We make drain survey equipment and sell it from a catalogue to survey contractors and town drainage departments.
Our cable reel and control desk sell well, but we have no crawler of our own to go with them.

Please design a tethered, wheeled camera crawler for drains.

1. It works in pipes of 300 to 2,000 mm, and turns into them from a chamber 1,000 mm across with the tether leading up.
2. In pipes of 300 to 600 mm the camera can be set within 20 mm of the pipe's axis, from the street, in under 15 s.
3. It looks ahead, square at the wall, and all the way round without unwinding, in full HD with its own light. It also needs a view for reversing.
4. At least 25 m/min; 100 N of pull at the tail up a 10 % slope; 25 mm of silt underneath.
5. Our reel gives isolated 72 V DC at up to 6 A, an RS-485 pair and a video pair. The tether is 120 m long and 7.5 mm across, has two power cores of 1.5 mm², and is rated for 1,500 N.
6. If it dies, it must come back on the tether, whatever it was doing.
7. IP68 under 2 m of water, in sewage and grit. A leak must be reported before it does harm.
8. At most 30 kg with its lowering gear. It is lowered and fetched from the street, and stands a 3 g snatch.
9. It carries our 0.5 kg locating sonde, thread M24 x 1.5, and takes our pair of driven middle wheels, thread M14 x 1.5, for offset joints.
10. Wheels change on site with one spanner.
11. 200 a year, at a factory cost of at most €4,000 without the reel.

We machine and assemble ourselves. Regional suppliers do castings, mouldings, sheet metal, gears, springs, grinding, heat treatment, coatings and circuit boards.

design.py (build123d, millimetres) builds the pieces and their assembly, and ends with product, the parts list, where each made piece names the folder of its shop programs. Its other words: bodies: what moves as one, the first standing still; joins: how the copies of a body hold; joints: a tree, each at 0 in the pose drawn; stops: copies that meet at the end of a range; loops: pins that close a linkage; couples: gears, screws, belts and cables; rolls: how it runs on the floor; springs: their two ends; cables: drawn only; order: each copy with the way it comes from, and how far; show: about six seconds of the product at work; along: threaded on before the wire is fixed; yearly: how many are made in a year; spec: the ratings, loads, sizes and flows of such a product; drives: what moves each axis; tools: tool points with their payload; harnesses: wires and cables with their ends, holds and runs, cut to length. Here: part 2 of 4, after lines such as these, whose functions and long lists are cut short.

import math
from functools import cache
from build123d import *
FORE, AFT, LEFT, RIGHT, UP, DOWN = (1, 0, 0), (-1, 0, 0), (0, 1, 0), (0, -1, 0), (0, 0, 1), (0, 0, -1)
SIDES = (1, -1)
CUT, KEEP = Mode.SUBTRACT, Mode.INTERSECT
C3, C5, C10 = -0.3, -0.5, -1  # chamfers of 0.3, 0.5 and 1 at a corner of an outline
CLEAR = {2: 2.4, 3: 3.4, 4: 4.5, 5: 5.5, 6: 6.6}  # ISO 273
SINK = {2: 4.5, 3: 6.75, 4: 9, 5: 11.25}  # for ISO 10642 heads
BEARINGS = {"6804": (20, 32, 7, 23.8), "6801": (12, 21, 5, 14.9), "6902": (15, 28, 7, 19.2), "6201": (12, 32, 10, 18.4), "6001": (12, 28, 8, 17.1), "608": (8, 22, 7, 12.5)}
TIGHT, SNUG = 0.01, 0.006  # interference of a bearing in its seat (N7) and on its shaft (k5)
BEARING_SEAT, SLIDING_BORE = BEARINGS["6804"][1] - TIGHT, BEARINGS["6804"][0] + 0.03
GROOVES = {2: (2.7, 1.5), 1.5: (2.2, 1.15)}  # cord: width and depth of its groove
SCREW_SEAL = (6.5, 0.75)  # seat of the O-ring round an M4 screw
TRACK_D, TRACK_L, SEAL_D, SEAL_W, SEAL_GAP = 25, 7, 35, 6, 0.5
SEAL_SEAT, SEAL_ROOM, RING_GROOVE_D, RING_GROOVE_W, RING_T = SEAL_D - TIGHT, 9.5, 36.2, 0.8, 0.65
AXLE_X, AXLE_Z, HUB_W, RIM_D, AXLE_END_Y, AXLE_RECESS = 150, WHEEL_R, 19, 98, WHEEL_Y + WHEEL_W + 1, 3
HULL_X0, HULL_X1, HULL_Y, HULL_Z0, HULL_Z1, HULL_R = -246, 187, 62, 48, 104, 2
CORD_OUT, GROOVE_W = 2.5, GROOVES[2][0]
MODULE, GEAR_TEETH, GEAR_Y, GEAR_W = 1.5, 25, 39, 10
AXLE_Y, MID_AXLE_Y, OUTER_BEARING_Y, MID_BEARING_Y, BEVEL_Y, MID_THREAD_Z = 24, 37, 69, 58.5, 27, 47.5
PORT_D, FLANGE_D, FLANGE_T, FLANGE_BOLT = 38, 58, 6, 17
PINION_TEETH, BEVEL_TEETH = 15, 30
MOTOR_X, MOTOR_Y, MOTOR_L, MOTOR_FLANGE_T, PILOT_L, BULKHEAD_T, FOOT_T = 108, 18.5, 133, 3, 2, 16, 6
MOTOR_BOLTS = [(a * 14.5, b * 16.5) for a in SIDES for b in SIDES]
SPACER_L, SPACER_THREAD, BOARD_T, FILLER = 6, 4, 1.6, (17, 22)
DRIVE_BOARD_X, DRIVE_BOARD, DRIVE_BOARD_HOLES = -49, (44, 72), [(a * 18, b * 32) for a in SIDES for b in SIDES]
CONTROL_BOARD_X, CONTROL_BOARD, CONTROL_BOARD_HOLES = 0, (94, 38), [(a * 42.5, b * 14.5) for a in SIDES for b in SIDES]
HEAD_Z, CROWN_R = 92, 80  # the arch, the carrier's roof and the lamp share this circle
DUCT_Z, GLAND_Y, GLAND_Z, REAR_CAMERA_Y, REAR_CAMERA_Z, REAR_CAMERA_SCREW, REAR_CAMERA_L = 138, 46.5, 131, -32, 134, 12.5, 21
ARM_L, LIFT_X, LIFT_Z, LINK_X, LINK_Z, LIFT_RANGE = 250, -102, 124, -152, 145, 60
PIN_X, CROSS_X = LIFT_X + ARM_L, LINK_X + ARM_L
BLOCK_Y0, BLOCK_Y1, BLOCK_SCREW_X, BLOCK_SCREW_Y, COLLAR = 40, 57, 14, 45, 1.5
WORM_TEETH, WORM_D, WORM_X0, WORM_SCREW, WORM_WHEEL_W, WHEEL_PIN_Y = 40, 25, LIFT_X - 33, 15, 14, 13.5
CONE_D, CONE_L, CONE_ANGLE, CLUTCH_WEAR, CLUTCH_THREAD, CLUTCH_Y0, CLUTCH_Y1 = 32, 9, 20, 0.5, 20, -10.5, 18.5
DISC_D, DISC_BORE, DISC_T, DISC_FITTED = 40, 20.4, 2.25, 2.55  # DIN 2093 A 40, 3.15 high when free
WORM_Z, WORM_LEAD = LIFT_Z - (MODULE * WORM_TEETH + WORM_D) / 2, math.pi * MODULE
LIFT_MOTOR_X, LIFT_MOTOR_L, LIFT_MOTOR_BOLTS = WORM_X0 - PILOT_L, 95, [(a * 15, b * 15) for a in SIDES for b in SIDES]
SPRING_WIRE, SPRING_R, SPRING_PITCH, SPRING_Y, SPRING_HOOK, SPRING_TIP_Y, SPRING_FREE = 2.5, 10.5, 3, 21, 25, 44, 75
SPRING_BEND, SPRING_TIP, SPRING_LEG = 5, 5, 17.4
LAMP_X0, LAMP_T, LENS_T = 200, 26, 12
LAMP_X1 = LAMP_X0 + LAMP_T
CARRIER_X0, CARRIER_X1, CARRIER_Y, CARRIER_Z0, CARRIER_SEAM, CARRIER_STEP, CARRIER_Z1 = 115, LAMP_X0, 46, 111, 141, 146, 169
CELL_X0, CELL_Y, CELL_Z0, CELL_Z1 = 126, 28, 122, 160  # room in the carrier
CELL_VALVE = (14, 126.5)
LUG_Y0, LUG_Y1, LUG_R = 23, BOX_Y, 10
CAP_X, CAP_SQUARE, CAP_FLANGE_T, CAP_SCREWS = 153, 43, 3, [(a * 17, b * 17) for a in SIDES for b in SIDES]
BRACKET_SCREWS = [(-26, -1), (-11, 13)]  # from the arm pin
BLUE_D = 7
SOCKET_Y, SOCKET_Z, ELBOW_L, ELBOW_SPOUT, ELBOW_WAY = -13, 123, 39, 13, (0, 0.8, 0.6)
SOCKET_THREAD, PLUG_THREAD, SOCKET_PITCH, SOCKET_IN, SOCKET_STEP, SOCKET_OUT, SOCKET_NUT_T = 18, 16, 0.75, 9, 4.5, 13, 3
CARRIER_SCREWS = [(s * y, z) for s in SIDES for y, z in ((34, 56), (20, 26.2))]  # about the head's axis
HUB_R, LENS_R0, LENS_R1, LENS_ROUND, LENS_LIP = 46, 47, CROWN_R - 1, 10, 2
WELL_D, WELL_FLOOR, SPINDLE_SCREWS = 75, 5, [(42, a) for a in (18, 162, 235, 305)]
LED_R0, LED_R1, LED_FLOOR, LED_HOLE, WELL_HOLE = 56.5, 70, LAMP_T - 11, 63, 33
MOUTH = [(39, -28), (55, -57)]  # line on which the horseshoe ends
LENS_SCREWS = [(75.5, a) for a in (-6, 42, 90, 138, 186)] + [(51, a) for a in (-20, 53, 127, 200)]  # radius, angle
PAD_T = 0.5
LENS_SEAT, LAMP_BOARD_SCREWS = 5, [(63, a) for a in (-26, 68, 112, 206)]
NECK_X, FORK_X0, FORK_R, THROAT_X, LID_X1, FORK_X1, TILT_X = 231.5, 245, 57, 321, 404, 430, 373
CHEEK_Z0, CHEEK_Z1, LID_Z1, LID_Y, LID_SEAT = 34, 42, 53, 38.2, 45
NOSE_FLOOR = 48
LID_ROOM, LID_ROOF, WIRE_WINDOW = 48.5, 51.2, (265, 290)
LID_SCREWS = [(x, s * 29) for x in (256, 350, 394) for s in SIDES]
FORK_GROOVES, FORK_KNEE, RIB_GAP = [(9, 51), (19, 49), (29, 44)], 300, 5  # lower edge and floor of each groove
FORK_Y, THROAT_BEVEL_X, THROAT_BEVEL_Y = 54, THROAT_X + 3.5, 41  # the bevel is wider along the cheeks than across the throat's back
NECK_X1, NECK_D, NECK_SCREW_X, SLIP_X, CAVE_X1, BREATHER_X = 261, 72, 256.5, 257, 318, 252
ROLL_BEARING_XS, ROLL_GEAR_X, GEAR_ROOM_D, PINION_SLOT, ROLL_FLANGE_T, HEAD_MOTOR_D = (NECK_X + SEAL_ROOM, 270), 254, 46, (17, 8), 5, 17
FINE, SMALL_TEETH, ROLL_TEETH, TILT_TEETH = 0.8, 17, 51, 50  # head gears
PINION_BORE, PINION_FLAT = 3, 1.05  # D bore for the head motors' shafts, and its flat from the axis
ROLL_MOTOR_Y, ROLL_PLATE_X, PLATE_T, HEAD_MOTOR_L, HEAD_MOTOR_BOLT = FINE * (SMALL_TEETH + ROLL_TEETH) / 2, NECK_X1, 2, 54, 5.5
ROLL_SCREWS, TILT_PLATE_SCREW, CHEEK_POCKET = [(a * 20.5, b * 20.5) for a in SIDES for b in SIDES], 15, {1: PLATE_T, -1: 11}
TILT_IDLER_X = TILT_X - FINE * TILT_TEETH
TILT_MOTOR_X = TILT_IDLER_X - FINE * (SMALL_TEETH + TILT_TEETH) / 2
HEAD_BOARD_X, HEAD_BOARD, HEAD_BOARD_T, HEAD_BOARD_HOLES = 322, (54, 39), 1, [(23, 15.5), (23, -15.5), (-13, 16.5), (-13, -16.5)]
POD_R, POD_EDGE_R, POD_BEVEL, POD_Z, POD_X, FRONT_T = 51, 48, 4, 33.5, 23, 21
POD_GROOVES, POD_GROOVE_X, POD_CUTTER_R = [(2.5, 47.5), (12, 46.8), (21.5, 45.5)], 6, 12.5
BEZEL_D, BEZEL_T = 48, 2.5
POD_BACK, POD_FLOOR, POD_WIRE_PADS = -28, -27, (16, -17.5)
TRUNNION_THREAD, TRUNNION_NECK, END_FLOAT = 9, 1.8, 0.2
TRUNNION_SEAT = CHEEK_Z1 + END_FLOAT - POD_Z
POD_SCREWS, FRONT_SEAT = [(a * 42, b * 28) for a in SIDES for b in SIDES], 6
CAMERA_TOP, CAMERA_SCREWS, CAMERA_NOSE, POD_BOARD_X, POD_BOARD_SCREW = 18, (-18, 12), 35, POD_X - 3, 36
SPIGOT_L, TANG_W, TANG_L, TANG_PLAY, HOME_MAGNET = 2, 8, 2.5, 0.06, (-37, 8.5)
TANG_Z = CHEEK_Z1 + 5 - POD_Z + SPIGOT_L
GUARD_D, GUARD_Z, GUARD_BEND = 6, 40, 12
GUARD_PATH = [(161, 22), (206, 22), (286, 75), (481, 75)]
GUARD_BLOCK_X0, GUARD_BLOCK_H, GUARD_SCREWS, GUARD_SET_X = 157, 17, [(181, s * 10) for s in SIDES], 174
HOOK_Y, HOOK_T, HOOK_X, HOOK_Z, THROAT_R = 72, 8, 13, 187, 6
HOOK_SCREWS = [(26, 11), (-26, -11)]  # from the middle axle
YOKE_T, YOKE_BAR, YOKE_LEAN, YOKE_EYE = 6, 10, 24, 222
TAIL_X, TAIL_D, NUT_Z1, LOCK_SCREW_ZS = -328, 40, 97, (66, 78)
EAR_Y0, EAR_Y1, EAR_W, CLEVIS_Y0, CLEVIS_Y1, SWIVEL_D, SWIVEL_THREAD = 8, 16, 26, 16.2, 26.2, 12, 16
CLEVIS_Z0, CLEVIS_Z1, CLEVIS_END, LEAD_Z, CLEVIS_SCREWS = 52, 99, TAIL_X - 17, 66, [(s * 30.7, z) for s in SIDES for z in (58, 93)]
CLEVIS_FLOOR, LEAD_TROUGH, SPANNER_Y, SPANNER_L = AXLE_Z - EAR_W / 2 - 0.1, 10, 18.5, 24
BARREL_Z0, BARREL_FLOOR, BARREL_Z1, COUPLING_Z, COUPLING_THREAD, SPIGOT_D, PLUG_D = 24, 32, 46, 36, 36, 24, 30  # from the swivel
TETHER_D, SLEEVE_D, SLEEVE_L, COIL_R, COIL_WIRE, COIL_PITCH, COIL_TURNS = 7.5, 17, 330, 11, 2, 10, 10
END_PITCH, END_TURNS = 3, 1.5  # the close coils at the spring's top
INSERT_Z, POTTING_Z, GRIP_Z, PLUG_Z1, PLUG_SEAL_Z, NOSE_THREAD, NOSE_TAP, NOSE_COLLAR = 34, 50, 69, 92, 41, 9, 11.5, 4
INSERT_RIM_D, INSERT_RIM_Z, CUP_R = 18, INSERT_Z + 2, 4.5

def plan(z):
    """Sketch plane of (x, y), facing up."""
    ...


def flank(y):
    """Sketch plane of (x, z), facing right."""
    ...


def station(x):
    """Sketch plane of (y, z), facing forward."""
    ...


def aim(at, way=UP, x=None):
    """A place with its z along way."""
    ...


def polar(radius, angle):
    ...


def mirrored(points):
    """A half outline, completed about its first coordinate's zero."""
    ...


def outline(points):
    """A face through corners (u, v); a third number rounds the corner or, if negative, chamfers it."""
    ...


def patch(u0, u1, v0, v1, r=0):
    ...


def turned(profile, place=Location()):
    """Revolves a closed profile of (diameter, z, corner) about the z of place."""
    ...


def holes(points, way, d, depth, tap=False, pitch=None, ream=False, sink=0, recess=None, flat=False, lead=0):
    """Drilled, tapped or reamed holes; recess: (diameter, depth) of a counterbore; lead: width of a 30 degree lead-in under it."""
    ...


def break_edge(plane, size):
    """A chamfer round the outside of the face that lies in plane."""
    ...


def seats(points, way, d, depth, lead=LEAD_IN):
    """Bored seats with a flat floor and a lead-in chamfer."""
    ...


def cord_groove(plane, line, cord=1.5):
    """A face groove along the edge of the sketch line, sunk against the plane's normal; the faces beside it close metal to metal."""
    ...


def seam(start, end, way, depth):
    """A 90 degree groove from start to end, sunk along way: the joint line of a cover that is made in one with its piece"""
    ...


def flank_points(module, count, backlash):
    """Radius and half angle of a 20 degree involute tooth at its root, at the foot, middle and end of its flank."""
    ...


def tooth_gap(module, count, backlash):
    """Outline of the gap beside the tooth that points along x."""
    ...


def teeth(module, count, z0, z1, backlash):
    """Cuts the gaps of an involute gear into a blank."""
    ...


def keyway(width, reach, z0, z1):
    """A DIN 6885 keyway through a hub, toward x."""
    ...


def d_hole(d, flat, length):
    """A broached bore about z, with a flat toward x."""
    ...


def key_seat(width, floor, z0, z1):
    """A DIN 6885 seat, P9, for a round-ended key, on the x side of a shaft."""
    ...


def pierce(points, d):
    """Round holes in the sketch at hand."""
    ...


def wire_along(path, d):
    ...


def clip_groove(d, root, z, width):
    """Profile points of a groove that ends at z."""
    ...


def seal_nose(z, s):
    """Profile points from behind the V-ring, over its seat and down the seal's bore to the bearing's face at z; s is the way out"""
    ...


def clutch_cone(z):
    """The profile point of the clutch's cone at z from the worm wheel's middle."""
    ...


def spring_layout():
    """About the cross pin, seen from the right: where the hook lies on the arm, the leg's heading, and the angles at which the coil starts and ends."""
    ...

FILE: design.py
def spring_path(s):
    """The corners of the hooked leg, and the coil that follows it."""
    hook, heading, start, end = spring_layout()
    turns, out = (end - start) / 360, Vector(0, s, 0)
    x, z = polar(1, start)
    coil = aim(out * SPRING_Y, (0, -s, 0), (x, 0, z)) * Edge.make_helix(SPRING_PITCH, SPRING_PITCH * turns, SPRING_R, lefthand=s < 0)
    knee, tip = hook + out * SPRING_Y, hook + out * SPRING_TIP_Y
    return [tip + heading * (SPRING_BEND + SPRING_TIP), tip, knee, coil @ 0], coil


def lift_spring(s):
    corners, coil = spring_path(s)
    with BuildLine() as hooked:
        FilletPolyline(*corners, radius=SPRING_BEND)
    leg = Edge.make_line(coil @ 1, coil @ 1 + Vector((coil % 1).X, 0, (coil % 1).Z) * SPRING_LEG)
    with BuildPart() as spring:
        wire_along(Wire([*hooked.edges(), *(coil.trim(k / 38, (k + 1) / 38) for k in range(38)), leg]), SPRING_WIRE)
    return spring.part


def make_left_lift_spring():
    return lift_spring(1)


def make_right_lift_spring():
    return lift_spring(-1)


# ---------------------------------------------------------------- carrier and lamp
def carrier_line():
    return patch(-39, 39, CARRIER_Z0 + 2.6, CELL_Z1 + 3.4, 14)


def make_carrier():
    with BuildPart() as carrier:
        with BuildSketch(station(CARRIER_X0)):
            with Locations((0, HEAD_Z)):
                Circle(CROWN_R)
            add(outline(mirrored([(CARRIER_Y, CARRIER_Z0), (CARRIER_Y, CARRIER_STEP), (CARRIER_Y + 1, CARRIER_STEP), (CARRIER_Y + 1, HEAD_Z + CROWN_R + 1)])), mode=KEEP)
        extrude(amount=CARRIER_X1 - CARRIER_X0)
        for x in (CARRIER_X0, CARRIER_X1):
            break_edge(station(x), 0.6)
        half = CAP_SQUARE / 2 + 0.5
        extrude(plan(CARRIER_Z1) * patch(CAP_X - half, CAP_X + half, -30, 30), 5, mode=CUT)
        for y in (LUG_Y1, -LUG_Y0):
            extrude(flank(y) * outline([(CARRIER_X0, LINK_Z - LUG_R), (CARRIER_X0, LINK_Z + LUG_R), (CROSS_X - LUG_R, LINK_Z + LUG_R, LUG_R), (CROSS_X - LUG_R, LINK_Z - LUG_R, LUG_R)]), LUG_Y1 - LUG_Y0)
        extrude(station(CELL_X0) * patch(-CELL_Y, CELL_Y, CELL_Z0, CELL_Z1, 10.5), CARRIER_X1 - CELL_X0, mode=CUT)
        cord_groove(station(CARRIER_X1), carrier_line())
        holes([(CARRIER_X0, *CELL_VALVE)], FORE, 8, CELL_X0 - CARRIER_X0 + 3, tap=True)
        holes([(CROSS_X, LUG_Y1, LINK_Z)], RIGHT, 8, 2 * LUG_Y1 + 1, ream=True)
        holes([(CROSS_X - LUG_R, (LUG_Y0 + LUG_Y1) / 2, LINK_Z)], FORE, 4, 9, tap=True)
        holes([(CAP_X, 0, CARRIER_Z1)], DOWN, 24, CARRIER_Z1 - CELL_Z1 + 3, tap=True, pitch=1.5)
        holes([(CAP_X + u, v, CARRIER_Z1) for u, v in CAP_SCREWS], DOWN, 3, 6, tap=True)
        holes([(CARRIER_X1, y, HEAD_Z + z) for y, z in CARRIER_SCREWS], AFT, 4, 10, tap=True)
        holes([(CARRIER_X0, SOCKET_Y, SOCKET_Z)], FORE, SOCKET_THREAD, CELL_X0 - CARRIER_X0 + 2, tap=True, pitch=SOCKET_PITCH)
        for s in SIDES:
            holes([(PIN_X + u, s * CARRIER_Y, LIFT_Z + v) for u, v in BRACKET_SCREWS], (0, -s, 0), 5, 8, tap=True, flat=True)
            seam((CARRIER_X0, s * CARRIER_Y, CARRIER_SEAM), (CARRIER_X1, s * CARRIER_Y, CARRIER_SEAM), (0, -s, 0), 0.5)
    return carrier.part


def side_bracket(s):
    """About the arm pin; y runs from the carrier's side outward on side s."""
    thick, step = BLOCK_Y1 - CARRIER_Y, CARRIER_STEP - 0.3 - LIFT_Z
    with BuildPart() as bracket:
        extrude(station(-34) * outline([(0, -11), (s * thick, -11), (s * thick, 29, -4), (s * 1.3, 29), (s * 1.3, step), (0, step)]), 54)
        extrude(flank(thick + 1) * outline([(-34, -11), (20, -11, -3), (20, 29, -5), (-34, 29)]), 2 * thick + 2, mode=KEEP)
        holes([(0, s * thick, 0)], (0, -s, 0), 8, thick + 0.5, ream=True)
        holes([(u, s * thick, v) for u, v in BRACKET_SCREWS], (0, -s, 0), CLEAR[5], thick + 0.5, recess=(9.5, 5.5))
        holes([(20, s * thick / 2, 0)], AFT, 8, 1.5, flat=True)
        holes([(20, s * thick / 2, 0)], AFT, 4, 18.5, tap=True, recess=(4.5, 8))
    return bracket.part


def make_left_bracket():
    return side_bracket(1)


def make_right_bracket():
    return side_bracket(-1)


def make_port_flange():
    with BuildPart() as flange:
        with BuildSketch():
            RectangleRounded(CAP_SQUARE, CAP_SQUARE, 4.5)
            Circle(16.2, mode=CUT)
        extrude(amount=CAP_FLANGE_T)
        holes([(u, v, CAP_FLANGE_T) for u, v in CAP_SCREWS], DOWN, CLEAR[3], CAP_FLANGE_T + 0.2, sink=SINK[3])
    return flange.part


def make_port_cap():
    """z runs down from under the head."""
    with BuildPart() as cap:
        turned([(0, -2), (36, -2, C5), (36, 0), (24, 0), (24, 3), (21.8, 3), (21.8, 5.5), (24, 5.5), (24, 12, C10), (0, 12)])
        extrude(plan(-2) * patch(-1.5, 1.5, -20, 20), 1.2, mode=CUT)
    return cap.part


@cache
def horseshoe(r0, r1, back=0, r=3):
    """A ring that is open at the bottom; back sets its ends off the lamp's."""
    (y0, z0), (y1, z1) = MOUTH
    slope = (y1 - y0) / (z0 - z1)
    y0 += back * math.hypot(1, slope)
    with BuildSketch() as shoe:
        with Locations(Rot(0, 0, -90)):
            Circle(r1)
            Circle(r0, mode=CUT)
        add(outline(mirrored([(y0 + slope * z0, 0), (y0 + slope * (z0 + 90), -90)])), mode=CUT)
        if r:
            fillet(shoe.vertices(), r)
    return shoe.sketch.face()


def lamp_line():
    return horseshoe(LED_R0 - 2, LED_R1 + 2, 4, 7.5)


def make_lamp_housing():
    """z runs forward from the back; y is up."""
    with BuildPart() as housing:
        with BuildSketch() as section:
            add(horseshoe(HUB_R - 5, CROWN_R, r=0))
            Circle(HUB_R)
            fillet([v for v in section.vertices() if v.Y < -1], 6.5)
        extrude(amount=LAMP_T)
        break_edge(plan(0), 0.6)
        break_edge(plan(LAMP_T), 1)
        extrude(plan(LED_FLOOR) * horseshoe(LED_R0, LED_R1, 6, 5.5), LAMP_T, mode=CUT)
        cord_groove(plan(LAMP_T), lamp_line())
        seats([(0, 0, LAMP_T)], DOWN, WELL_D, LAMP_T - WELL_FLOOR, lead=1)
        holes([(0, WELL_HOLE, 0)], UP, 8, WELL_FLOOR + 1)
        holes([(0, LED_HOLE, 0)], UP, 10, LED_FLOOR + 1)
        for y, z in CARRIER_SCREWS:
            if math.hypot(y, z) < WELL_D / 2:
                holes([(y, z, 0)], UP, CLEAR[4], WELL_FLOOR + 1)
            else:
                holes([(y, z, LED_FLOOR)], DOWN, CLEAR[4], LED_FLOOR + 0.5, recess=(8, LED_FLOOR - WELL_FLOOR))
        holes([(*polar(*p), LAMP_T) for p in SPINDLE_SCREWS], DOWN, CLEAR[4], LAMP_T + 0.5)
        holes([(*polar(*p), LAMP_T) for p in LENS_SCREWS], DOWN, 3, 6, tap=True)
        holes([(*polar(*p), LED_FLOOR) for p in LAMP_BOARD_SCREWS], DOWN, 2, 5.5, tap=True)
    return housing.part


def make_lamp_cover():
    with BuildPart() as cover:
        turned([(2 * LENS_R0, 0), (2 * LENS_R1, 0), (2 * LENS_R1, LENS_T, LENS_ROUND), (2 * LENS_R0, LENS_T, LENS_LIP)], Rot(0, 0, -90))
        extrude(horseshoe(LENS_R0 - 1, LENS_R1 + 1, r=9), LENS_T + 1, mode=KEEP)
        holes([(*polar(*p), LENS_T) for p in LENS_SCREWS], DOWN, CLEAR[3], LENS_T + 0.3, recess=(6, LENS_T - LENS_SEAT))
    return cover.part


# ---------------------------------------------------------------- head
def make_spindle():
    """z runs forward from the lamp's face"""
    land, gear, clip = ROLL_BEARING_XS[0] - TRACK_L - LAMP_X1, ROLL_GEAR_X - LAMP_X1, ROLL_BEARING_XS[1] + 7 - LAMP_X1
    with BuildPart() as spindle:
        turned([(12.6, -7, C10), (WELL_D - 0.05, -7, C5), *clip_groove(WELL_D - 0.05, WELL_D - 3, -2.3, GROOVE_W), (WELL_D - 0.05, 0), (2 * HUB_R, 0, C3), (2 * HUB_R, 5, C5),
                (30, 5), (30, land, C5), (20 + SNUG, land), *clip_groove(20 + SNUG, 19, clip + 1.3, 1.3), (20 + SNUG, clip + 4, C5), (12.6, clip + 4, C3)])
        key_seat(3, 8.2, gear, gear + 6)
        holes([(*polar(*p), 5) for p in SPINDLE_SCREWS], DOWN, 4, 6.5, tap=True)
        holes([(-10.5, 0, BREATHER_X - LAMP_X1)], FORE, 2, 5)  # leads the gas past the slip ring, so that carrier, lamp and head share one sensor
    return spindle.part


def rim_slot(width):
    """Room for the roll motor or its pinion, open to the rim."""
    return patch(ROLL_MOTOR_Y - width / 2, NECK_D / 2 + width, -width / 2, width / 2, width / 2)


def make_neck():
    """Holds the lip seal and the rear roll bearing; the roll gear and its pinion lie in its front end."""
    collar, end, floor, nose = FORK_X0 - NECK_X, NECK_X1 - NECK_X, SEAL_ROOM + BEARINGS["6804"][2], seal_nose(SEAL_ROOM, -1)
    with BuildPart() as neck:
        turned([*reversed(nose), (84, nose[0][1], C10), (84, collar, C3), (NECK_D - 0.05, collar), *clip_groove(NECK_D - 0.05, NECK_D - 3, collar + 5, GROOVE_W), (NECK_D - 0.05, end, C5),
                (GEAR_ROOM_D, end, C3), (GEAR_ROOM_D, end - 9), (28, end - 9), (28, floor), (BEARING_SEAT, floor)])
        extrude(plan(end) * rim_slot(PINION_SLOT[0]), -PINION_SLOT[1], mode=CUT)
        holes([(u, v, end) for u, v in ROLL_SCREWS], DOWN, 3, 8, tap=True)
        for s in SIDES:
            holes([(0, s * NECK_D / 2, NECK_SCREW_X - NECK_X)], (0, -s, 0), 4, 9.5, tap=True)
    return neck.part


def fork_plan():
    side = [(FORK_X0 - 20, FORK_Y, 0), (FORK_KNEE, FORK_Y, 20), (THROAT_X + 1, FORK_Y - 7, 12), (FORK_X1 + 20, FORK_Y - 7, 0)]
    return outline(side + [(x, -y, r) for x, y, r in reversed(side)])


def nose_notch():
    return outline([(LID_X1 + 4, -14, 3.5), (FORK_X1, -14), (FORK_X1, 14), (LID_X1 + 4, 14, 3.5)])


def cheek_pocket(s):
    """Above, the seat of the tilt motor's plate; below, the window for the wires"""
    return patch(TILT_MOTOR_X - 10, TILT_MOTOR_X + 10, -20, 20, 5.5) if s > 0 else patch(*WIRE_WINDOW, -17, 17, 5.5)


def fork_groove(floor, s):
    """Plan of a groove in the fork's side: it follows the side round its knee."""
    return [(FORK_X0 - 1, s * floor), (FORK_KNEE, s * floor), (THROAT_X + 12, s * (floor - 10.5))]


def fork_throat(back=THROAT_X):
    return outline([(back, -CHEEK_Z0, 8.5), (FORK_X1 + 1, -CHEEK_Z0), (FORK_X1 + 1, CHEEK_Z0), (back, CHEEK_Z0, 8.5)])


def make_fork():
    """x as in the product; y and z from the roll axis."""
    with BuildPart() as fork:
        turned([(NECK_D, FORK_X0, C10), (2 * FORK_R, FORK_X0, -2), (2 * FORK_R, LID_X1 + 8), (84, FORK_X1), (0, FORK_X1), (0, CAVE_X1), (NECK_D, CAVE_X1)], aim((0, 0, 0), FORE, UP))
        extrude(fork_plan(), FORK_R + 1, both=True, mode=KEEP)
        extrude(flank(FORK_R + 1) * fork_throat(), 2 * FORK_R + 2, mode=CUT)
        for s in SIDES:
            extrude(Plane(aim((0, s * THROAT_BEVEL_Y, 0), (0, s, 0))) * fork_throat(THROAT_BEVEL_X), 9, taper=-45, mode=CUT)
            extrude(plan(s * CHEEK_Z1) * patch(FORK_X0, LID_X1 + 0.3, -FORK_R, FORK_R), s * 20, mode=CUT)
            extrude(plan(s * LID_Z1) * patch(LID_X1, FORK_X1, -FORK_R, FORK_R), s * 5, mode=CUT)
            extrude(plan(s * NOSE_FLOOR) * nose_notch(), s * 10, mode=CUT)
            extrude(plan(s * CHEEK_Z1) * cheek_pocket(s), -s * CHEEK_POCKET[s], mode=CUT)
            for z, floor in FORK_GROOVES:
                for low in (z, -z - RIB_GAP):
                    line = fork_groove(floor, s)
                    extrude(plan(low) * outline(line + [(line[-1][0], s * 60), (line[0][0], s * 60)]), RIB_GAP, mode=CUT)
            seat, inward = s * CHEEK_Z1, (0, 0, -s)
            holes([(TILT_X, 0, seat)], inward, 12.2, CHEEK_Z1 - CHEEK_Z0 + 1)
            seats([(TILT_X, 0, seat)], inward, 21 - TIGHT, 5)
            seats([(TILT_X, 0, seat - s * 5)], inward, 18.5, 0.4, lead=0)  # only the outer ring lies on the shoulder
            seats([(TILT_X, 0, seat - s * 5.4)], inward, 14.5, 1.6, lead=0)
            holes([(x, y, seat) for x, y in LID_SCREWS], inward, 4, 9.5, tap=True)
            holes([(NECK_SCREW_X, 0, seat)], inward, CLEAR[4], 7, sink=SINK[4])
            holes([(LID_X1 + 11, 0, s * NOSE_FLOOR)], inward, 3, 5, tap=True)  # for accessories
        holes([(TILT_MOTOR_X, 0, CHEEK_Z1 - PLATE_T)], DOWN, HEAD_MOTOR_D + 0.5, 6)
        holes([(TILT_MOTOR_X, s * TILT_PLATE_SCREW, CHEEK_Z1 - PLATE_T) for s in SIDES], DOWN, 3, 9.5, tap=True)
        holes([(TILT_IDLER_X, 0, CHEEK_Z1)], DOWN, 3, 5, tap=True)
        holes([(HEAD_BOARD_X + x, y, -CHEEK_Z1) for x, y in HEAD_BOARD_HOLES], UP, 2, 5.2, tap=True)
    return fork.part


def lid_room(out=0):
    return patch(FORK_X0 + 6 - out, LID_X1 - 6 + out, -21.5 - out, 21.5 + out, 6.5 + out)


def make_cheek_lid():
    foot = CHEEK_Z1
    with BuildPart() as lid:
        extrude(station(FORK_X0) * outline(mirrored([(LID_Y, foot - 4), (LID_Y, foot + 1), (19, LID_Z1, 14)])), LID_X1 - FORK_X0)
        break_edge(station(FORK_X0), 2)
        split(bisect_by=plan(foot))
        extrude(plan(foot) * lid_room(), LID_ROOM - foot, mode=CUT)
        extrude(plan(foot) * patch(FORK_X0 + 12, LID_X1 - 12, -15, 15, 6.5), LID_ROOF - foot, mode=CUT)
        cord_groove(Plane(aim((0, 0, foot), DOWN)), lid_room(CORD_OUT))
        holes([(x, y, LID_Z1) for x, y in LID_SCREWS], DOWN, CLEAR[4], LID_Z1 - foot + 0.5, recess=(9, LID_Z1 - LID_SEAT))
    return lid.part


def make_pod():
    """About the tilt axis."""
    with BuildPart() as pod:
        with BuildSketch(Plane.YZ):
            add(pod_section())
            add(patch(0, POD_R + 1, -POD_R, POD_R), mode=KEEP)
        revolve(axis=Axis.Z, revolution_arc=180)
        extrude(station(0) * pod_section(), POD_X)
        for z, floor in POD_GROOVES:
            for low in (z, -z - RIB_GAP):
                with BuildSketch(plan(low)):
                    add(patch(-POD_R - 5, POD_GROOVE_X, -POD_R - 5, POD_R + 5))
                    add(outline([(POD_X, -floor), (POD_X, floor), (-floor, floor, floor), (-floor, -floor, floor)]), mode=CUT)
                    with Locations(*[(POD_GROOVE_X, s * (floor + POD_CUTTER_R)) for s in SIDES]):
                        Circle(POD_CUTTER_R)
                extrude(amount=RIB_GAP, mode=CUT)
        extrude(station(POD_BACK) * patch(-27.5, 27.5, POD_FLOOR, CAMERA_TOP, 6.5), POD_X - POD_BACK, mode=CUT)
        extrude(station(POD_BOARD_X) * light_room(), POD_X - POD_BOARD_X, mode=CUT)
        cord_groove(station(POD_X), pod_line())
        holes([(POD_X, y, z) for y, z in POD_SCREWS], AFT, 3, 7, tap=True)
        holes([(POD_BOARD_X, s * POD_BOARD_SCREW, 0) for s in SIDES], AFT, 3, 5.5, tap=True)
        extrude(plan(POD_Z) * tang_slot(), -SPIGOT_L - TANG_L, mode=CUT)
        seats([(0, 0, POD_Z)], DOWN, 12, SPIGOT_L + 0.3, lead=0.3)
        holes([(0, 0, POD_Z - SPIGOT_L - TANG_L)], DOWN, 4, 8.1, tap=True, recess=SCREW_SEAL, flat=True)
        holes([(*HOME_MAGNET, -POD_Z)], UP, 6.1, 3.2, flat=True)
        holes([(x, 0, POD_Z) for x in CAMERA_SCREWS], DOWN, CLEAR[3], POD_Z - CAMERA_TOP + 1, recess=(6, POD_Z - CAMERA_TOP - 7))
        holes([(0, 0, -POD_Z)], UP, TRUNNION_THREAD, POD_Z + POD_FLOOR + 2, tap=True, pitch=0.75)
        seats([(0, 0, -POD_Z)], UP, TRUNNION_THREAD + 0.5, TRUNNION_NECK)  # for the O-ring on the trunnion's neck
    return pod.part


@cache
def pod_section():
    with BuildSketch() as section:
        with BuildLine():
            for s in SIDES:
                side, knee, top, flat = (s * v for v in (POD_EDGE_R, POD_Z - POD_BEVEL, POD_Z, POD_EDGE_R - POD_BEVEL))
                ThreePointArc((side, -knee), (s * POD_R, 0), (side, knee))
                Polyline((side, knee), (flat, top), (-flat, top), (-side, knee))
        make_face()
    return section.sketch.face()


def pod_line():
    return outline(mirrored([(22.5, -29.5, 9), (43.5, -21.8, 9), (43.5, 24.5, 9)]))


def tang_slot():
    return patch(-TANG_W / 2, TANG_W / 2, -8.5, 8.5, TANG_W / 2)


def light_room():
    return patch(-41, 41, -22, 22, 6.5)


def make_pod_front():
    """The opal cover over the pod's LEDs; z runs forward, y is up."""
    with BuildPart() as front:
        extrude(pod_section(), FRONT_T)
        extrude(flank(POD_Z + 1) * outline(mirrored([(POD_R + 1, 0), (POD_R + 1, FRONT_T - 8), (POD_R - 11, FRONT_T)])), 2 * POD_Z + 2, mode=KEEP)
        with BuildSketch(plan(FRONT_T)):  # the face stands back from the bezel round the window
            Circle(POD_R + POD_Z)
            Circle(BEZEL_D / 2, mode=CUT)
        extrude(amount=-BEZEL_T, mode=CUT)
        extrude(light_room(), 2, mode=CUT)
        seats([(0, 0, FRONT_T)], DOWN, 30, FRONT_T - 1, lead=0)
        seats([(0, 0, FRONT_T)], DOWN, 40.5, 3)
        holes([(u, v, FRONT_T) for u, v in POD_SCREWS], DOWN, CLEAR[3], FRONT_T + 0.5, recess=(6, FRONT_T - FRONT_SEAT))
    return front.part


def make_tilt_wheel():
    """The upper trunnion with its gear, and the tang that turns the pod; z runs down from the gear's top"""
    tip, end = FINE * (TILT_TEETH + 2), TANG_Z + TANG_L
    with BuildPart() as wheel:
        turned([(0, 0), (tip, 0), (tip, 4), (14.5, 4), (14.5, 5), (12 + SNUG, 5), (12 + SNUG, end, C5), (0, end)])
        for s in SIDES:
            extrude(plan(TANG_Z) * patch(s * (TANG_W - TANG_PLAY) / 2, s * 7, -7, 7), TANG_L, mode=CUT)
        teeth(FINE, TILT_TEETH, 0, 4, 0.06)
        holes([(0, 0, 0)], UP, 4.2, end + 0.5, sink=SINK[4])
    return wheel.part


def make_hollow_trunnion():
    """z runs inward from under the head, which stands off its bearing by the end float"""
    seat, d = TRUNNION_SEAT, TRUNNION_THREAD
    with BuildPart() as trunnion:
        turned([(6, -1.8, C10), (14.5, -1.8, C3), (14.5, 0), (12 + SNUG, 0), (12 + SNUG, seat, C3), (d - 1.1, seat), (d - 1.1, seat + TRUNNION_NECK), (d, seat + TRUNNION_NECK), (d, seat + 6, C5), (6, seat + 6, C5)])
        for s in SIDES:  # spanner flats
            extrude(plan(-1.8) * patch(s * 6.5, s * 8, -5, 5), 1.8, mode=CUT)
    return trunnion.part


def make_tilt_idler():
    tip = FINE * (TILT_TEETH + 2)
    with BuildPart() as idler:
        turned([(4, 0), (tip, 0), (tip, 4), (10, 4), (10, 4.8), (4, 4.8, C3)])
        teeth(FINE, TILT_TEETH, 0, 4, 0.06)
    return idler.part


def make_head_pinion():
    """It slides onto the motor's shaft, so the gearhead takes no pressing force; the flat drives it, and retaining compound keeps it on"""
    tip = FINE * (SMALL_TEETH + 2)
    with BuildPart() as pinion:
        turned([(2 * PINION_FLAT, 0, -0.8), (tip, 0), (tip, 5), (2 * PINION_FLAT, 5)])
        d_hole(PINION_BORE, PINION_FLAT, 5)
        teeth(FINE, SMALL_TEETH, 0, 5, 0.06)
    return pinion.part

def make_roll_gear():
    """z runs forward from the rear roll bearing; its hub spaces the two inner rings"""
    tip, back, end = FINE * (ROLL_TEETH + 2), ROLL_GEAR_X - ROLL_BEARING_XS[0] - 7, ROLL_BEARING_XS[1] - ROLL_BEARING_XS[0] - 7
    with BuildPart() as gear:
        turned([(SLIDING_BORE, 0, C3), (24, 0), (24, 0.5), (27, 0.5), (27, back), (tip, back), (tip, back + 5), (27, back + 5), (27, end - 0.5), (24, end - 0.5), (24, end), (SLIDING_BORE, end, C3)])  # F7, to slide on the bearings' seat
        teeth(FINE, ROLL_TEETH, back, back + 5, 0.06)
        keyway(3, 11.4, 0, end)
        holes([(-13.5, 0, back + BREATHER_X - ROLL_GEAR_X)], FORE, 2.5, 4.5)  # the key lines it up with the spindle's gas hole
    return gear.part


def make_roll_motor_plate():
    """The neck's cap, which holds the front roll bearing and the roll motor; z runs forward from the neck's end"""
    seat = ROLL_BEARING_XS[1] - NECK_X1
    with BuildPart() as plate:
        turned([(28, -1.5), (GEAR_ROOM_D - 0.02, -1.5, C3), (GEAR_ROOM_D - 0.02, 0), (NECK_D - 1, 0, C3), (NECK_D - 1, ROLL_FLANGE_T, C5), (36.5, ROLL_FLANGE_T), (36.5, seat + 7, C5),
                (BEARING_SEAT, seat + 7, C3), (BEARING_SEAT, seat), (28, seat)])
        extrude(plan(PLATE_T) * rim_slot(HEAD_MOTOR_D + 0.5), ROLL_FLANGE_T, mode=CUT)
        holes([(ROLL_MOTOR_Y, 0, 0)], UP, 5.2, PLATE_T + 0.3)
        holes([(ROLL_MOTOR_Y, s * HEAD_MOTOR_BOLT, 0) for s in SIDES], UP, CLEAR[2], PLATE_T + 0.3, sink=SINK[2])
        holes([(u, v, 0) for u, v in ROLL_SCREWS], UP, CLEAR[3], ROLL_FLANGE_T + 0.3)
    return plate.part


def make_tilt_motor_plate():
    """The motor's axis is the origin, and the motor lies under it"""
    with BuildPart() as plate:
        with BuildSketch():
            add(patch(-9.8, 9.8, -19.8, 19.8, 5.5))
            Circle(2.6, mode=CUT)
        extrude(amount=PLATE_T)
        holes([(0, s * HEAD_MOTOR_BOLT, PLATE_T) for s in SIDES], DOWN, CLEAR[2], PLATE_T + 0.3, sink=SINK[2])
        holes([(0, s * TILT_PLATE_SCREW, PLATE_T) for s in SIDES], DOWN, CLEAR[3], PLATE_T + 0.3, sink=SINK[3])
    return plate.part


# ---------------------------------------------------------------- guard, hooks, yoke
def guard_points():
    return [(x, -y, 0) for x, y in GUARD_PATH] + [(x, y, 0) for x, y in reversed(GUARD_PATH)]


def make_guard():
    with BuildPart() as guard:
        with BuildLine() as path:
            FilletPolyline(*guard_points(), radius=GUARD_BEND)
        wire_along(path.wire(), GUARD_D)
    return guard.part


def make_guard_block():
    """Its holes take up the scatter of the bent legs; the set screws clamp each leg against its hole's crown"""
    foot, y, z = HULL_Z0 - GUARD_BLOCK_H, GUARD_PATH[0][1], GUARD_Z - (CLEAR[GUARD_D] - GUARD_D) / 2
    with BuildPart() as block:
        extrude(plan(foot) * patch(GUARD_BLOCK_X0, HULL_X1, -31, 31, 3), GUARD_BLOCK_H)
        holes([(HULL_X1, s * y, z) for s in SIDES], AFT, CLEAR[GUARD_D], HULL_X1 - GUARD_PATH[0][0])  # blind: the rod bottoms under a knock
        holes([(x, v, foot) for x, v in GUARD_SCREWS], UP, CLEAR[5], GUARD_BLOCK_H + 0.5, recess=(9.5, GUARD_BLOCK_H - 5))
        holes([(GUARD_SET_X, s * y, foot) for s in SIDES], UP, 4, 7.5, tap=True)
    return block.part


def make_hook():
    """Drawn in the product's x and z."""
    with BuildPart() as hook:
        with BuildSketch():
            add(outline([(-35, 60, 5), (34, 60, 6), (38, 118, 30), (69, 168, 10), (48, 198, 40), (10, 210, 60), (-24, 199, 30), (-41, 171, 6), (2, 173, 1.5), (HOOK_X - THROAT_R, 181, 3),
                         (HOOK_X - THROAT_R, HOOK_Z + THROAT_R, THROAT_R), (HOOK_X + THROAT_R, HOOK_Z + THROAT_R, THROAT_R), (HOOK_X + THROAT_R, 148, 20), (8, 128, 20), (4, 104, 12), (-35, 82, 6)]))
            add(outline([(26, 147, 5), (50, 152, 8), (61, 168, 6), (44, 191, 25), (26, 197, 5)]), mode=CUT)
            add(outline([(13, 103, 4), (30, 103, 4), (31, 121, 20), (43, 143, 3), (22, 139, 4), (15, 126, 10)]), mode=CUT)
            pierce([(0, AXLE_Z)], 25)  # shelters the V-ring
            pierce([(u, AXLE_Z + v) for u, v in HOOK_SCREWS], CLEAR[6])
        extrude(amount=HOOK_T)
    return hook.part


def make_lifting_yoke():
    """x across, y along the legs from the bars that lie in the hooks."""
    with BuildPart() as yoke:
        with BuildSketch(plan(-YOKE_T / 2)):
            add(outline(mirrored([(58, 179, 10), (58, 142, 5), (64, 135, 5), (64, 75, 3), (57, 67, 3), (57, -YOKE_BAR / 2, 5), (94, -YOKE_BAR / 2, 5), (96, 214, 45), (0, 282, 60)])))
            for s in SIDES:
                add(patch(s * 64, s * 88, YOKE_BAR / 2, 62, 2), mode=CUT)
            pierce([(0, YOKE_EYE)], 52)
        extrude(amount=YOKE_T)
    return yoke.part


# ---------------------------------------------------------------- tail
def clevis_channel(y):
    return patch(CLEVIS_END - 20, HULL_X0 - FLANGE_T - 2, -y, y, 8.5)


def spanner_window():
    """Open above and below, so that the gland's cap nut is tightened with the clevis bolted on"""
    return patch(HULL_X0 - FLANGE_T - SPANNER_L, HULL_X0 - FLANGE_T, -SPANNER_Y, SPANNER_Y, 6.5)


def make_tail_socket():
    """A clevis whose floor stops the barrel when level; the tail's lead lies sheltered in a trough between its ears"""
    flange = HULL_X0 - FLANGE_T
    with BuildPart() as socket:
        extrude(station(flange) * patch(-35, 35, CLEVIS_Z0, CLEVIS_Z1), FLANGE_T)
        extrude(flank(CLEVIS_Y1) * outline([(flange, CLEVIS_Z0), (flange, CLEVIS_Z1), (CLEVIS_END, CLEVIS_Z1, 17), (CLEVIS_END, CLEVIS_Z0)]), 2 * CLEVIS_Y1)
        for y, z in ((CLEVIS_Y0, CLEVIS_FLOOR), (LEAD_TROUGH, LEAD_Z - LEAD_TROUGH)):
            extrude(plan(z) * clevis_channel(y), CLEVIS_Z1 - z, mode=CUT)
        extrude(plan(CLEVIS_Z0) * spanner_window(), CLEVIS_Z1 - CLEVIS_Z0, mode=CUT)
        holes([(HULL_X0, 0, LEAD_Z)], AFT, 20, FLANGE_T + 1)
        holes([(HULL_X0, y, z) for y, z in CLEVIS_SCREWS], AFT, CLEAR[4], FLANGE_T + 0.5)
        for s in SIDES:
            holes([(TAIL_X, s * CLEVIS_Y1, AXLE_Z)], (0, -s, 0), SWIVEL_THREAD, CLEVIS_Y1 - CLEVIS_Y0 + 3, tap=True, pitch=1.5)
    return socket.part


def make_swivel_screw():
    """z runs inward from under the head; its plain end is the swivel's pin"""
    d, step, end = SWIVEL_THREAD, CLEVIS_Y1 - CLEVIS_Y0, CLEVIS_Y1 - EAR_Y0 - 0.2
    with BuildPart() as screw:
        turned([(0, -3), (22, -3, C5), (22, 0), (d - 2.2, 0), (d - 2.2, 2.5), (d, 2.5), (d, step, C10), (SWIVEL_D - 0.05, step), (SWIVEL_D - 0.05, end, C5), (0, end)])
        extrude(plan(-3) * patch(-1.5, 1.5, -12, 12), 1.8, mode=CUT)
    return screw.part


def make_tail_barrel():
    """The swivelling half of the tether's coupling; z runs from the swivel toward the tether, y along the swivel's axis"""
    d, end = COUPLING_THREAD, -12
    with BuildPart() as barrel:
        turned([(0, end - 1), (TAIL_D, end - 1), (TAIL_D, COUPLING_Z - 2.5, C5), (d - 2.2, COUPLING_Z - 2.5), (d - 2.2, COUPLING_Z), (d, COUPLING_Z), (d, BARREL_Z1, C10),
                (SPIGOT_D + 1.6, BARREL_Z1), (SPIGOT_D, BARREL_Z1 - 2), (SPIGOT_D, BARREL_FLOOR), (0, BARREL_FLOOR)])
        with BuildSketch(flank(TAIL_D)):
            add(patch(-TAIL_D, TAIL_D, end - 2, BARREL_Z0))
            add(outline(mirrored([(EAR_W / 2, BARREL_Z0), (EAR_W / 2, end, EAR_W / 2)])), mode=CUT)
        extrude(amount=2 * TAIL_D, mode=CUT)
        for y0, y1 in ((-TAIL_D, -EAR_Y1), (-EAR_Y0, EAR_Y0), (EAR_Y1, TAIL_D)):
            extrude(plan(BARREL_Z0) * patch(-TAIL_D, TAIL_D, y0, y1), end - 2 - BARREL_Z0, mode=CUT)
        holes([(0, 0, BARREL_FLOOR)], DOWN, 16, BARREL_FLOOR - BARREL_Z0, tap=True, pitch=1.5)
        holes([(0, EAR_Y1, 0)], RIGHT, SWIVEL_D, 2 * EAR_Y1 + 1, ream=True)
    return barrel.part


def make_plug_shell():
    """The tether's half of the coupling; the nut draws its flange onto the barrel's end"""
    spigot = SPIGOT_D - 0.05
    with BuildPart() as shell:
        turned([(16, INSERT_RIM_Z), (INSERT_RIM_D, INSERT_RIM_Z), (INSERT_RIM_D, INSERT_Z + 0.5), (spigot, INSERT_Z + 0.5, C5), *clip_groove(spigot, SPIGOT_D - 2.3, PLUG_SEAL_Z + 1.1, 2.2),
                (spigot, BARREL_Z1), (34, BARREL_Z1, C3), (34, BARREL_Z1 + 4, C3), (PLUG_D, BARREL_Z1 + 4), (PLUG_D, PLUG_Z1, C5),
                (24, PLUG_Z1), (24, PLUG_Z1 - NOSE_TAP), (22.5, PLUG_Z1 - NOSE_TAP), (22.5, GRIP_Z + 10), (20, GRIP_Z + 10), (20, GRIP_Z), (16, GRIP_Z)])
        for s, z in zip(SIDES, (POTTING_Z + 3, GRIP_Z - 3)):  # the epoxy goes in by the lower hole until it shows at the upper
            holes([(s * PLUG_D / 2, 0, z)], (-s, 0, 0), 2, 8)
    return shell.part


def make_coupling_nut():
    """The long sleeve by which the tether is screwed on by hand; two screws lock it to the plug."""
    d, foot = COUPLING_THREAD, COUPLING_Z - 1
    with BuildPart() as nut:
        turned([(d, foot), (TAIL_D, foot, C5), (TAIL_D, NUT_Z1, C10), (35, NUT_Z1, C3), (35, NUT_Z1 - 10), (PLUG_D + 0.2, NUT_Z1 - 10), (PLUG_D + 0.2, BARREL_Z1 + 4),
                (d - 1.5, BARREL_Z1 + 4), (d - 1.5, BARREL_Z1 + 1), (d, BARREL_Z1 + 1)])
        holes([(0, -TAIL_D / 2, z) for z in LOCK_SCREW_ZS], LEFT, 3, 6.5, tap=True)
    return nut.part


def make_gland_nose():
    """z runs from the plug's mouth toward the tether."""
    stem = 2 * COIL_R - COIL_WIRE + 0.3
    with BuildPart() as nose:
        turned([(11, -14, C10), (19.8, -14, C5), (19.8, -NOSE_THREAD), (24, -NOSE_THREAD, C10), (24, -2.5), (21.8, -2.5), (21.8, 0), (30, 0), (30, NOSE_COLLAR, C10), (stem, NOSE_COLLAR), (stem, 28, C5),
                (SLEEVE_D + 0.1, 28), (SLEEVE_D + 0.1, 10), (11, 10)])
        for s in SIDES:  # spanner flats
            extrude(patch(s * 13.5, s * 16, -10, 10), NOSE_COLLAR, mode=CUT)
    return nose.part


def make_tail_spring():
    height = COIL_PITCH * COIL_TURNS
    coils = [Edge.make_helix(COIL_PITCH, height, COIL_R), Pos(0, 0, height) * Edge.make_helix(END_PITCH, END_PITCH * END_TURNS, COIL_R)]
    points = [coil @ (k / (16 * turns)) for coil, turns in zip(coils, (COIL_TURNS, END_TURNS)) for k in range(round(16 * turns))] + [coils[1] @ 1]
    path = Edge.make_spline(points)
    with BuildPart() as spring:
        wire_along(Wire([path.trim(k / 46, (k + 1) / 46) for k in range(46)]), COIL_WIRE)
    return spring.part


# ---------------------------------------------------------------- boards
def board(shape, screws, d, thick=BOARD_T):
    with BuildPart() as part:
        with BuildSketch():
            add(shape)
            pierce(screws, d)
        extrude(amount=thick)
    return part.part


def card(size, r):
    return patch(-size[0] / 2, size[0] / 2, -size[1] / 2, size[1] / 2, r)


def make_drive_board():
    return board(card(DRIVE_BOARD, 2), DRIVE_BOARD_HOLES, 3.2)


def make_control_board():
    return board(card(CONTROL_BOARD, 4), CONTROL_BOARD_HOLES, 3.2)


def make_head_board():
    return board(card(HEAD_BOARD, 1), HEAD_BOARD_HOLES, 2.2, HEAD_BOARD_T)


def lamp_card():
    return horseshoe(LED_R0 + 0.5, LED_R1 - 0.5, 6.5, 5.5)


def make_lamp_board():
    return board(lamp_card(), [polar(*p) for p in LAMP_BOARD_SCREWS], 2.2)


def make_thermal_pad():
    """Leads the LEDs' heat into the lamp housing."""
    with BuildPart() as pad:
        with BuildSketch():
            add(lamp_card())
            pierce([polar(*p) for p in LAMP_BOARD_SCREWS], CLEAR[2])
            pierce([(0, LED_HOLE)], 8)
        extrude(amount=PAD_T)
    return pad.part


def make_pod_board():
    return board(Face(card((81, 43), 6.5).outer_wire(), [Wire.make_circle(14)]), [(s * POD_BOARD_SCREW, 0) for s in SIDES], 3.2)


# ---------------------------------------------------------------- bought parts
def rod(*steps):
    """A round part of (diameter, from, to) steps."""
    with BuildPart() as part:
        turned([(0, steps[0][1]), *[(d, z) for d, z0, z1 in steps for z in (z0, z1)], (0, steps[-1][2])])
    return part.part


def ring(bore, outside, length):
    with BuildPart() as part:
        turned([(bore, 0), (outside, 0), (outside, length), (bore, length)])
    return part.part


def hexagon(z, flats):
    return plan(z) * outline([polar(flats / math.sqrt(3), 60 * k) for k in range(6)])


def make_screw(kind, d, length):
    cap = {2: 3.8, 3: 5.5, 4: 7, 5: 8.5, 6: 10}[d]
    head, top, flats = {"cap": ([(d, 0), (cap, 0), (cap, d, -0.1 * d)], d, 0.8 * d),
                        "button": ([(d, 0), (1.9 * d, 0), (1.9 * d, 0.08 * d), (1.45 * d, 0.55 * d, 0.5 * d)], 0.55 * d, 0.62 * d),
                        "countersunk": ([(d, -0.62 * d), (2.24 * d, 0)], 0, 0.62 * d),
                        "set": ([(d, 0)], 0, 0.5 * d)}[kind]
    with BuildPart() as screw:
        turned([(0, -length), (d, -length, -0.12 * d), *head, (0, top)])
        extrude(hexagon(top, flats), -0.4 * d, mode=CUT)
    return screw.part


def make_shoulder_screw(d, length, thread, reach, head, high):
    with BuildPart() as screw:
        turned([(0, -length - reach), (thread, -length - reach, C3), (thread, -length), (d - 0.04, -length), (d - 0.04, 0), (head, 0), (head, high, C5), (0, high)])
        extrude(hexagon(high, d / 2), -0.8 * high, mode=CUT)
    return screw.part


def make_wheel_nut():
    with BuildPart() as nut:
        turned([(20, 0), (30, 0), (36, 1.7), (36, 8.3), (30, 10), (20, 10)])
        extrude(hexagon(0, 30), 10, mode=KEEP)
    return nut.part


def make_inner_ring(name):
    bore, _, width, split = BEARINGS[name]
    return ring(bore, split, width)


def make_outer_ring(name):
    _, outside, width, split = BEARINGS[name]
    with BuildPart() as part:
        turned([(split + 0.5, 0), (outside, 0, C3), (outside, width, C3), (split + 0.5, width)])
    return part.part


def make_lip_seal(shaft, outside, width):
    """The sprung lip faces the gas, at z = 0; the dust lip lies behind it."""
    lip = shaft - 0.3
    with BuildPart() as seal:
        turned([(shaft + 2, 0), (outside, 0, C3), (outside, width), (shaft + 1, width), (lip, width - 0.8), (lip, width - 1.1), (shaft + 1, width / 2 + 1), (lip, 3), (lip, 2.4)])
    return seal.part


def make_v_ring(seat, section, width):
    """Its bore 3 % under the seat that stretches it, its lip pressed 0.2 into the face at z = width."""
    bore, outside, body = 0.97 * seat, seat + 2 * section, width / 2
    with BuildPart() as seal:
        turned([(bore, 0), (outside, 0), (outside, body), (seat + 1.5, body + 0.3), (outside, width - 0.5), (outside - 0.6, width + 0.2), (bore, body + 1.2)])
    return seal.part


def make_o_ring(bore, cord):
    with BuildPart() as seal:
        Torus((bore + cord) / 2, cord / 2)
    return seal.part


def make_laid_o_ring(line, cord=1.5):
    """An O-ring as it lies in a groove under z = 0."""
    with BuildPart() as seal:
        wire_along(Pos(0, 0, -GROOVES[cord][1] / 2) * line.outer_wire(), cord)
    return seal.part


def make_circlip(groove, back, thick, gap):
    """Widest at its back, half as wide at the gap."""
    with BuildPart() as clip:
        with BuildSketch():
            with Locations((-back / 4, 0)):
                Circle(groove / 2 + 0.75 * back)
            Circle(groove / 2, mode=CUT)
            add(patch(0, groove, -gap / 2, gap / 2), mode=CUT)
        extrude(amount=thick)
    return clip.part


def make_retaining_ring(bore, groove, thick):
    """One turn of flat wire, wound into its groove."""
    with BuildPart() as clip:
        add(ring(bore, groove, thick))
        extrude(patch(0, groove, -2.5, 2.5), thick, mode=CUT)
    return clip.part


def make_key(width, length):
    """Lies on x = 0, along z from 0."""
    with BuildPart() as key:
        extrude(station(0) * patch(-width / 2, width / 2, 0, length, width / 2), width)
    return key.part


def bevel(count, mate, bore, front, back, hub):
    """A straight bevel gear with its apex at the origin and one tooth toward x."""
    r, h = MODULE * count / 2, MODULE * mate / 2
    cone = math.hypot(r, h)
    toe, virtual = 1 - 8 / cone, count * cone / h
    on_heel = lambda a, t: Vector(r + a * h / cone, t, h - a * r / cone)
    points = [polar(*p) for p in flank_points(MODULE, virtual, 0.2)]
    points[0] = (points[0][0] - 0.8, points[0][1])
    one, other = ([on_heel(u - MODULE * virtual / 2, s * v) for u, v in points] for s in SIDES)

    def section(k):
        a, b = [p * k for p in one], [p * k for p in other]
        return Wire([Edge.make_line(a[0], b[0]), Edge.make_line(a[3], b[3]), *(e for p in (a, b) for e in (Edge.make_line(*p[:2]), Edge.make_three_point_arc(*p[1:])))])
    root = on_heel(-1.25 * MODULE, 0)
    heel, tip = root * 1.02, root * (toe - 0.02)
    with BuildPart() as gear:
        turned([(bore, front), (2 * tip.X - 1, front), (2 * tip.X, tip.Z), (2 * heel.X, heel.Z), (2 * heel.X - 1, heel.Z + 2), (hub, heel.Z + 2), (hub, back, C3), (bore, back)])
        with PolarLocations(0, count):
            add(Solid.make_loft([section(1), section(toe)], True))
    return gear.part


def make_worm_wheel():
    """Throated: each gap wraps round the worm along its thread."""
    centres, half, outside = LIFT_Z - WORM_Z, WORM_WHEEL_W / 2, MODULE * (WORM_TEETH + 3)
    section = lambda a: Rot(0, a, 0) * Pos(-centres, 0, 0) * Rot(0, 0, -180 / WORM_TEETH) * tooth_gap(MODULE, WORM_TEETH, 0.12 + 0.55 * (a / 48) ** 2)
    gap = Solid.make_loft([Pos(centres, WORM_LEAD * a / 360, 0) * section(a) for a in range(-48, 49, 16)])
    with BuildPart() as wheel:
        turned([clutch_cone(0), (DISC_D + 2, 0), (DISC_D + 2, -half, C5), (outside, -half), (outside, half), (45, half), (45, CONE_L, C5), clutch_cone(CONE_L)])
        Torus(centres, WORM_D / 2 - MODULE, mode=CUT)
        add([Rot(0, 0, (k + 0.5) * 360 / WORM_TEETH) * gap for k in range(WORM_TEETH)], mode=CUT)
    return wheel.part


def make_disc_spring():
    """As fitted: its inner edge lies on z = 0."""
    with BuildPart() as spring:
        turned([(DISC_BORE, 0), (DISC_D, DISC_FITTED - DISC_T), (DISC_D, DISC_FITTED), (DISC_BORE, DISC_T)])
    return spring.part


def make_clutch_nut():
    """DIN 981 KM 4; it bears on z = 0."""
    with BuildPart() as nut:
        turned([(CLUTCH_THREAD, 0), (26, 0), (32, -1.7), (32, -6, C3), (CLUTCH_THREAD, -6)])
        for k in range(4):
            extrude(Rot(0, 0, 90 * k) * patch(14, 17, -2, 2), -6, mode=CUT)
    return nut.part


def make_bevel_gear():
    front, back = BEVEL_Y - MOTOR_Y, GEAR_Y - MOTOR_Y
    with BuildPart() as gear:
        add(bevel(BEVEL_TEETH, PINION_TEETH, 15, front, back, 30))
        keyway(5, 9.8, front, back)
    return gear.part


def make_bevel_pinion():
    """Its hub runs in two bearings; the motor's shaft floats in the D bore and only turns it."""
    shoulder, journal = AXLE_X - MOTOR_X - BULKHEAD_T, BEARINGS["6902"][0] + TIGHT  # m5
    with BuildPart() as pinion:
        add(bevel(PINION_TEETH, BEVEL_TEETH, 8, 15.4, shoulder + 14, journal))
        turned([(12, shoulder - 1), (18, shoulder - 1), (18, shoulder), (12, shoulder)])
        extrude(plan(15.4) * patch(-4, 4, 3, 5), 22)  # the flat of its D bore
    return pinion.part


def motor_flange(width, height, bolts):
    extrude(Face(card((width, height), 2).outer_wire(), [Wire.make_circle(10), *(Pos(*p) * Wire.make_circle(CLEAR[3] / 2) for p in bolts)]), -MOTOR_FLANGE_T)


def make_drive_motor():
    """Encoder, motor, gearhead and clutch, behind the mounting face."""
    with BuildPart() as motor:
        turned([(0, -MOTOR_L), (32, -MOTOR_L, C10), (32, -123), (35, -123, C5), (35, -63), (36, -63), *clip_groove(36, 34, -22, 1), (36, -MOTOR_FLANGE_T, C5), (27.95, -MOTOR_FLANGE_T),
                (27.95, PILOT_L), (24, PILOT_L), (24, 0), (8.1, 0), (8.1, -8), (0, -8)])
        motor_flange(36, 40, MOTOR_BOLTS)
    return motor.part


def make_lift_motor():
    """Encoder 9, motor 48 and three-stage gearhead 38 long."""
    with BuildPart() as motor:
        turned([(0, -LIFT_MOTOR_L), (22, -LIFT_MOTOR_L, C10), (22, -38), (26, -38, C5), (26, -MOTOR_FLANGE_T), (31.95, -MOTOR_FLANGE_T), (31.95, PILOT_L), (26, PILOT_L), (26, 0), (6.1, 0), (6.1, -6), (0, -6)])
        motor_flange(38, 38, LIFT_MOTOR_BOLTS)
    return motor.part


def make_head_motor():
    """Motor with its encoder 26, and four-stage gearhead with its clutch 28 long."""
    with BuildPart() as motor:
        turned([(0, -HEAD_MOTOR_L), (HEAD_MOTOR_D - 1, -HEAD_MOTOR_L, C5), (HEAD_MOTOR_D - 1, -28), (HEAD_MOTOR_D, -28), (HEAD_MOTOR_D, 0), (5, 0), (5, 1), (3.1, 1), (3.1, -8), (0, -8)])
        holes([(0, s * HEAD_MOTOR_BOLT, 0) for s in SIDES], DOWN, 2, 4)
    return motor.part


def make_motor_shaft(d, inside, length, flat, start=4):
    with BuildPart() as shaft:
        turned([(0, -inside), (d, -inside), (d, length, C3), (0, length)])
        extrude(plan(start) * patch(d / 2 - flat, d, -d, d), length, mode=CUT)
    return shaft.part


def make_angle_sensor():
    with BuildPart() as sensor:
        turned([(15.5, -3), (18.05, -3, C3), (18.05, 0), (27, 0), (27, 9, C5), (15.5, 9), (15.5, 8.05), (21.1, 8.05), (21.1, 0.95), (15.5, 0.95)])
    return sensor.part


def make_slip_ring_stator():
    with BuildPart() as stator:
        turned([(3, 0), (12.5, 0, C3), (12.5, 20, C3), (5.1, 20), (5.1, 18.05), (8.1, 18.05), (8.1, 1.95), (3, 1.95)])
    return stator.part


def make_zoom_camera():
    """About the tilt axis; it looks along x."""
    with BuildPart() as camera:
        extrude(station(POD_BACK + 2) * patch(-20.5, 20.5, -14, CAMERA_TOP, 1), 44)
        turned([(0, POD_BACK + 46), (27, POD_BACK + 46), (27, CAMERA_NOSE, C5), (22, CAMERA_NOSE), (22, CAMERA_NOSE - 2), (0, CAMERA_NOSE - 1)], aim((0, 0, 0), FORE))
        holes([(x, 0, CAMERA_TOP) for x in CAMERA_SCREWS], DOWN, 3, 5)
    return camera.part


def make_rear_camera():
    with BuildPart() as camera:
        with BuildSketch():
            RectangleRounded(22, 31, 4)
            pierce([(0, s * REAR_CAMERA_SCREW) for s in SIDES], CLEAR[3])
        extrude(amount=2)
        turned([(0, 2), (19, 2), (19, 16), (12, 16), (12, REAR_CAMERA_L, C3), (0, REAR_CAMERA_L)])
    return camera.part


def make_gland():
    with BuildPart() as gland:
        turned([(BLUE_D, -8), (12, -8), (12, 7), (14.6, 7), (14.6, 19), (12, 22), (BLUE_D, 22)])
        for z, length in ((0, 3.5), (7, 10)):  # the body's hexagon and the cap nut's
            extrude(plan(z) * Face(hexagon(0, 15).outer_wire(), [Wire.make_circle(5)]), length)
    return gland.part


def make_lift_socket():
    """IEC 61076-2-106 M16 panel connector: it is turned until its key aims the elbow, and then locked and sealed by its nut, which passes over the smaller coupling thread."""
    with BuildPart() as socket:
        turned([(0, -SOCKET_IN), (SOCKET_THREAD, -SOCKET_IN, C5), (SOCKET_THREAD, SOCKET_STEP, C5), (PLUG_THREAD, SOCKET_STEP), (PLUG_THREAD, SOCKET_OUT, C5), (0, SOCKET_OUT)])
    return socket.part


def make_socket_nut():
    with BuildPart() as nut:
        extrude(Face(hexagon(0, 22).outer_wire(), [Wire.make_circle(SOCKET_THREAD / 2)]), SOCKET_NUT_T)
    return nut.part


def keyed_nose(play):
    """Section of the receptacle's nose: its flat keys the plug."""
    return Face(Wire.make_circle(6 + play)) & patch(-7, 4.5 + play, -7, 7)


def make_tail_receptacle():
    with BuildPart() as receptacle:
        turned([(0, BARREL_Z0), (16, BARREL_Z0, C5), (16, BARREL_FLOOR), (22, BARREL_FLOOR), (22, INSERT_Z), (0, INSERT_Z)])
        extrude(plan(INSERT_Z) * keyed_nose(0), 6)
    return receptacle.part
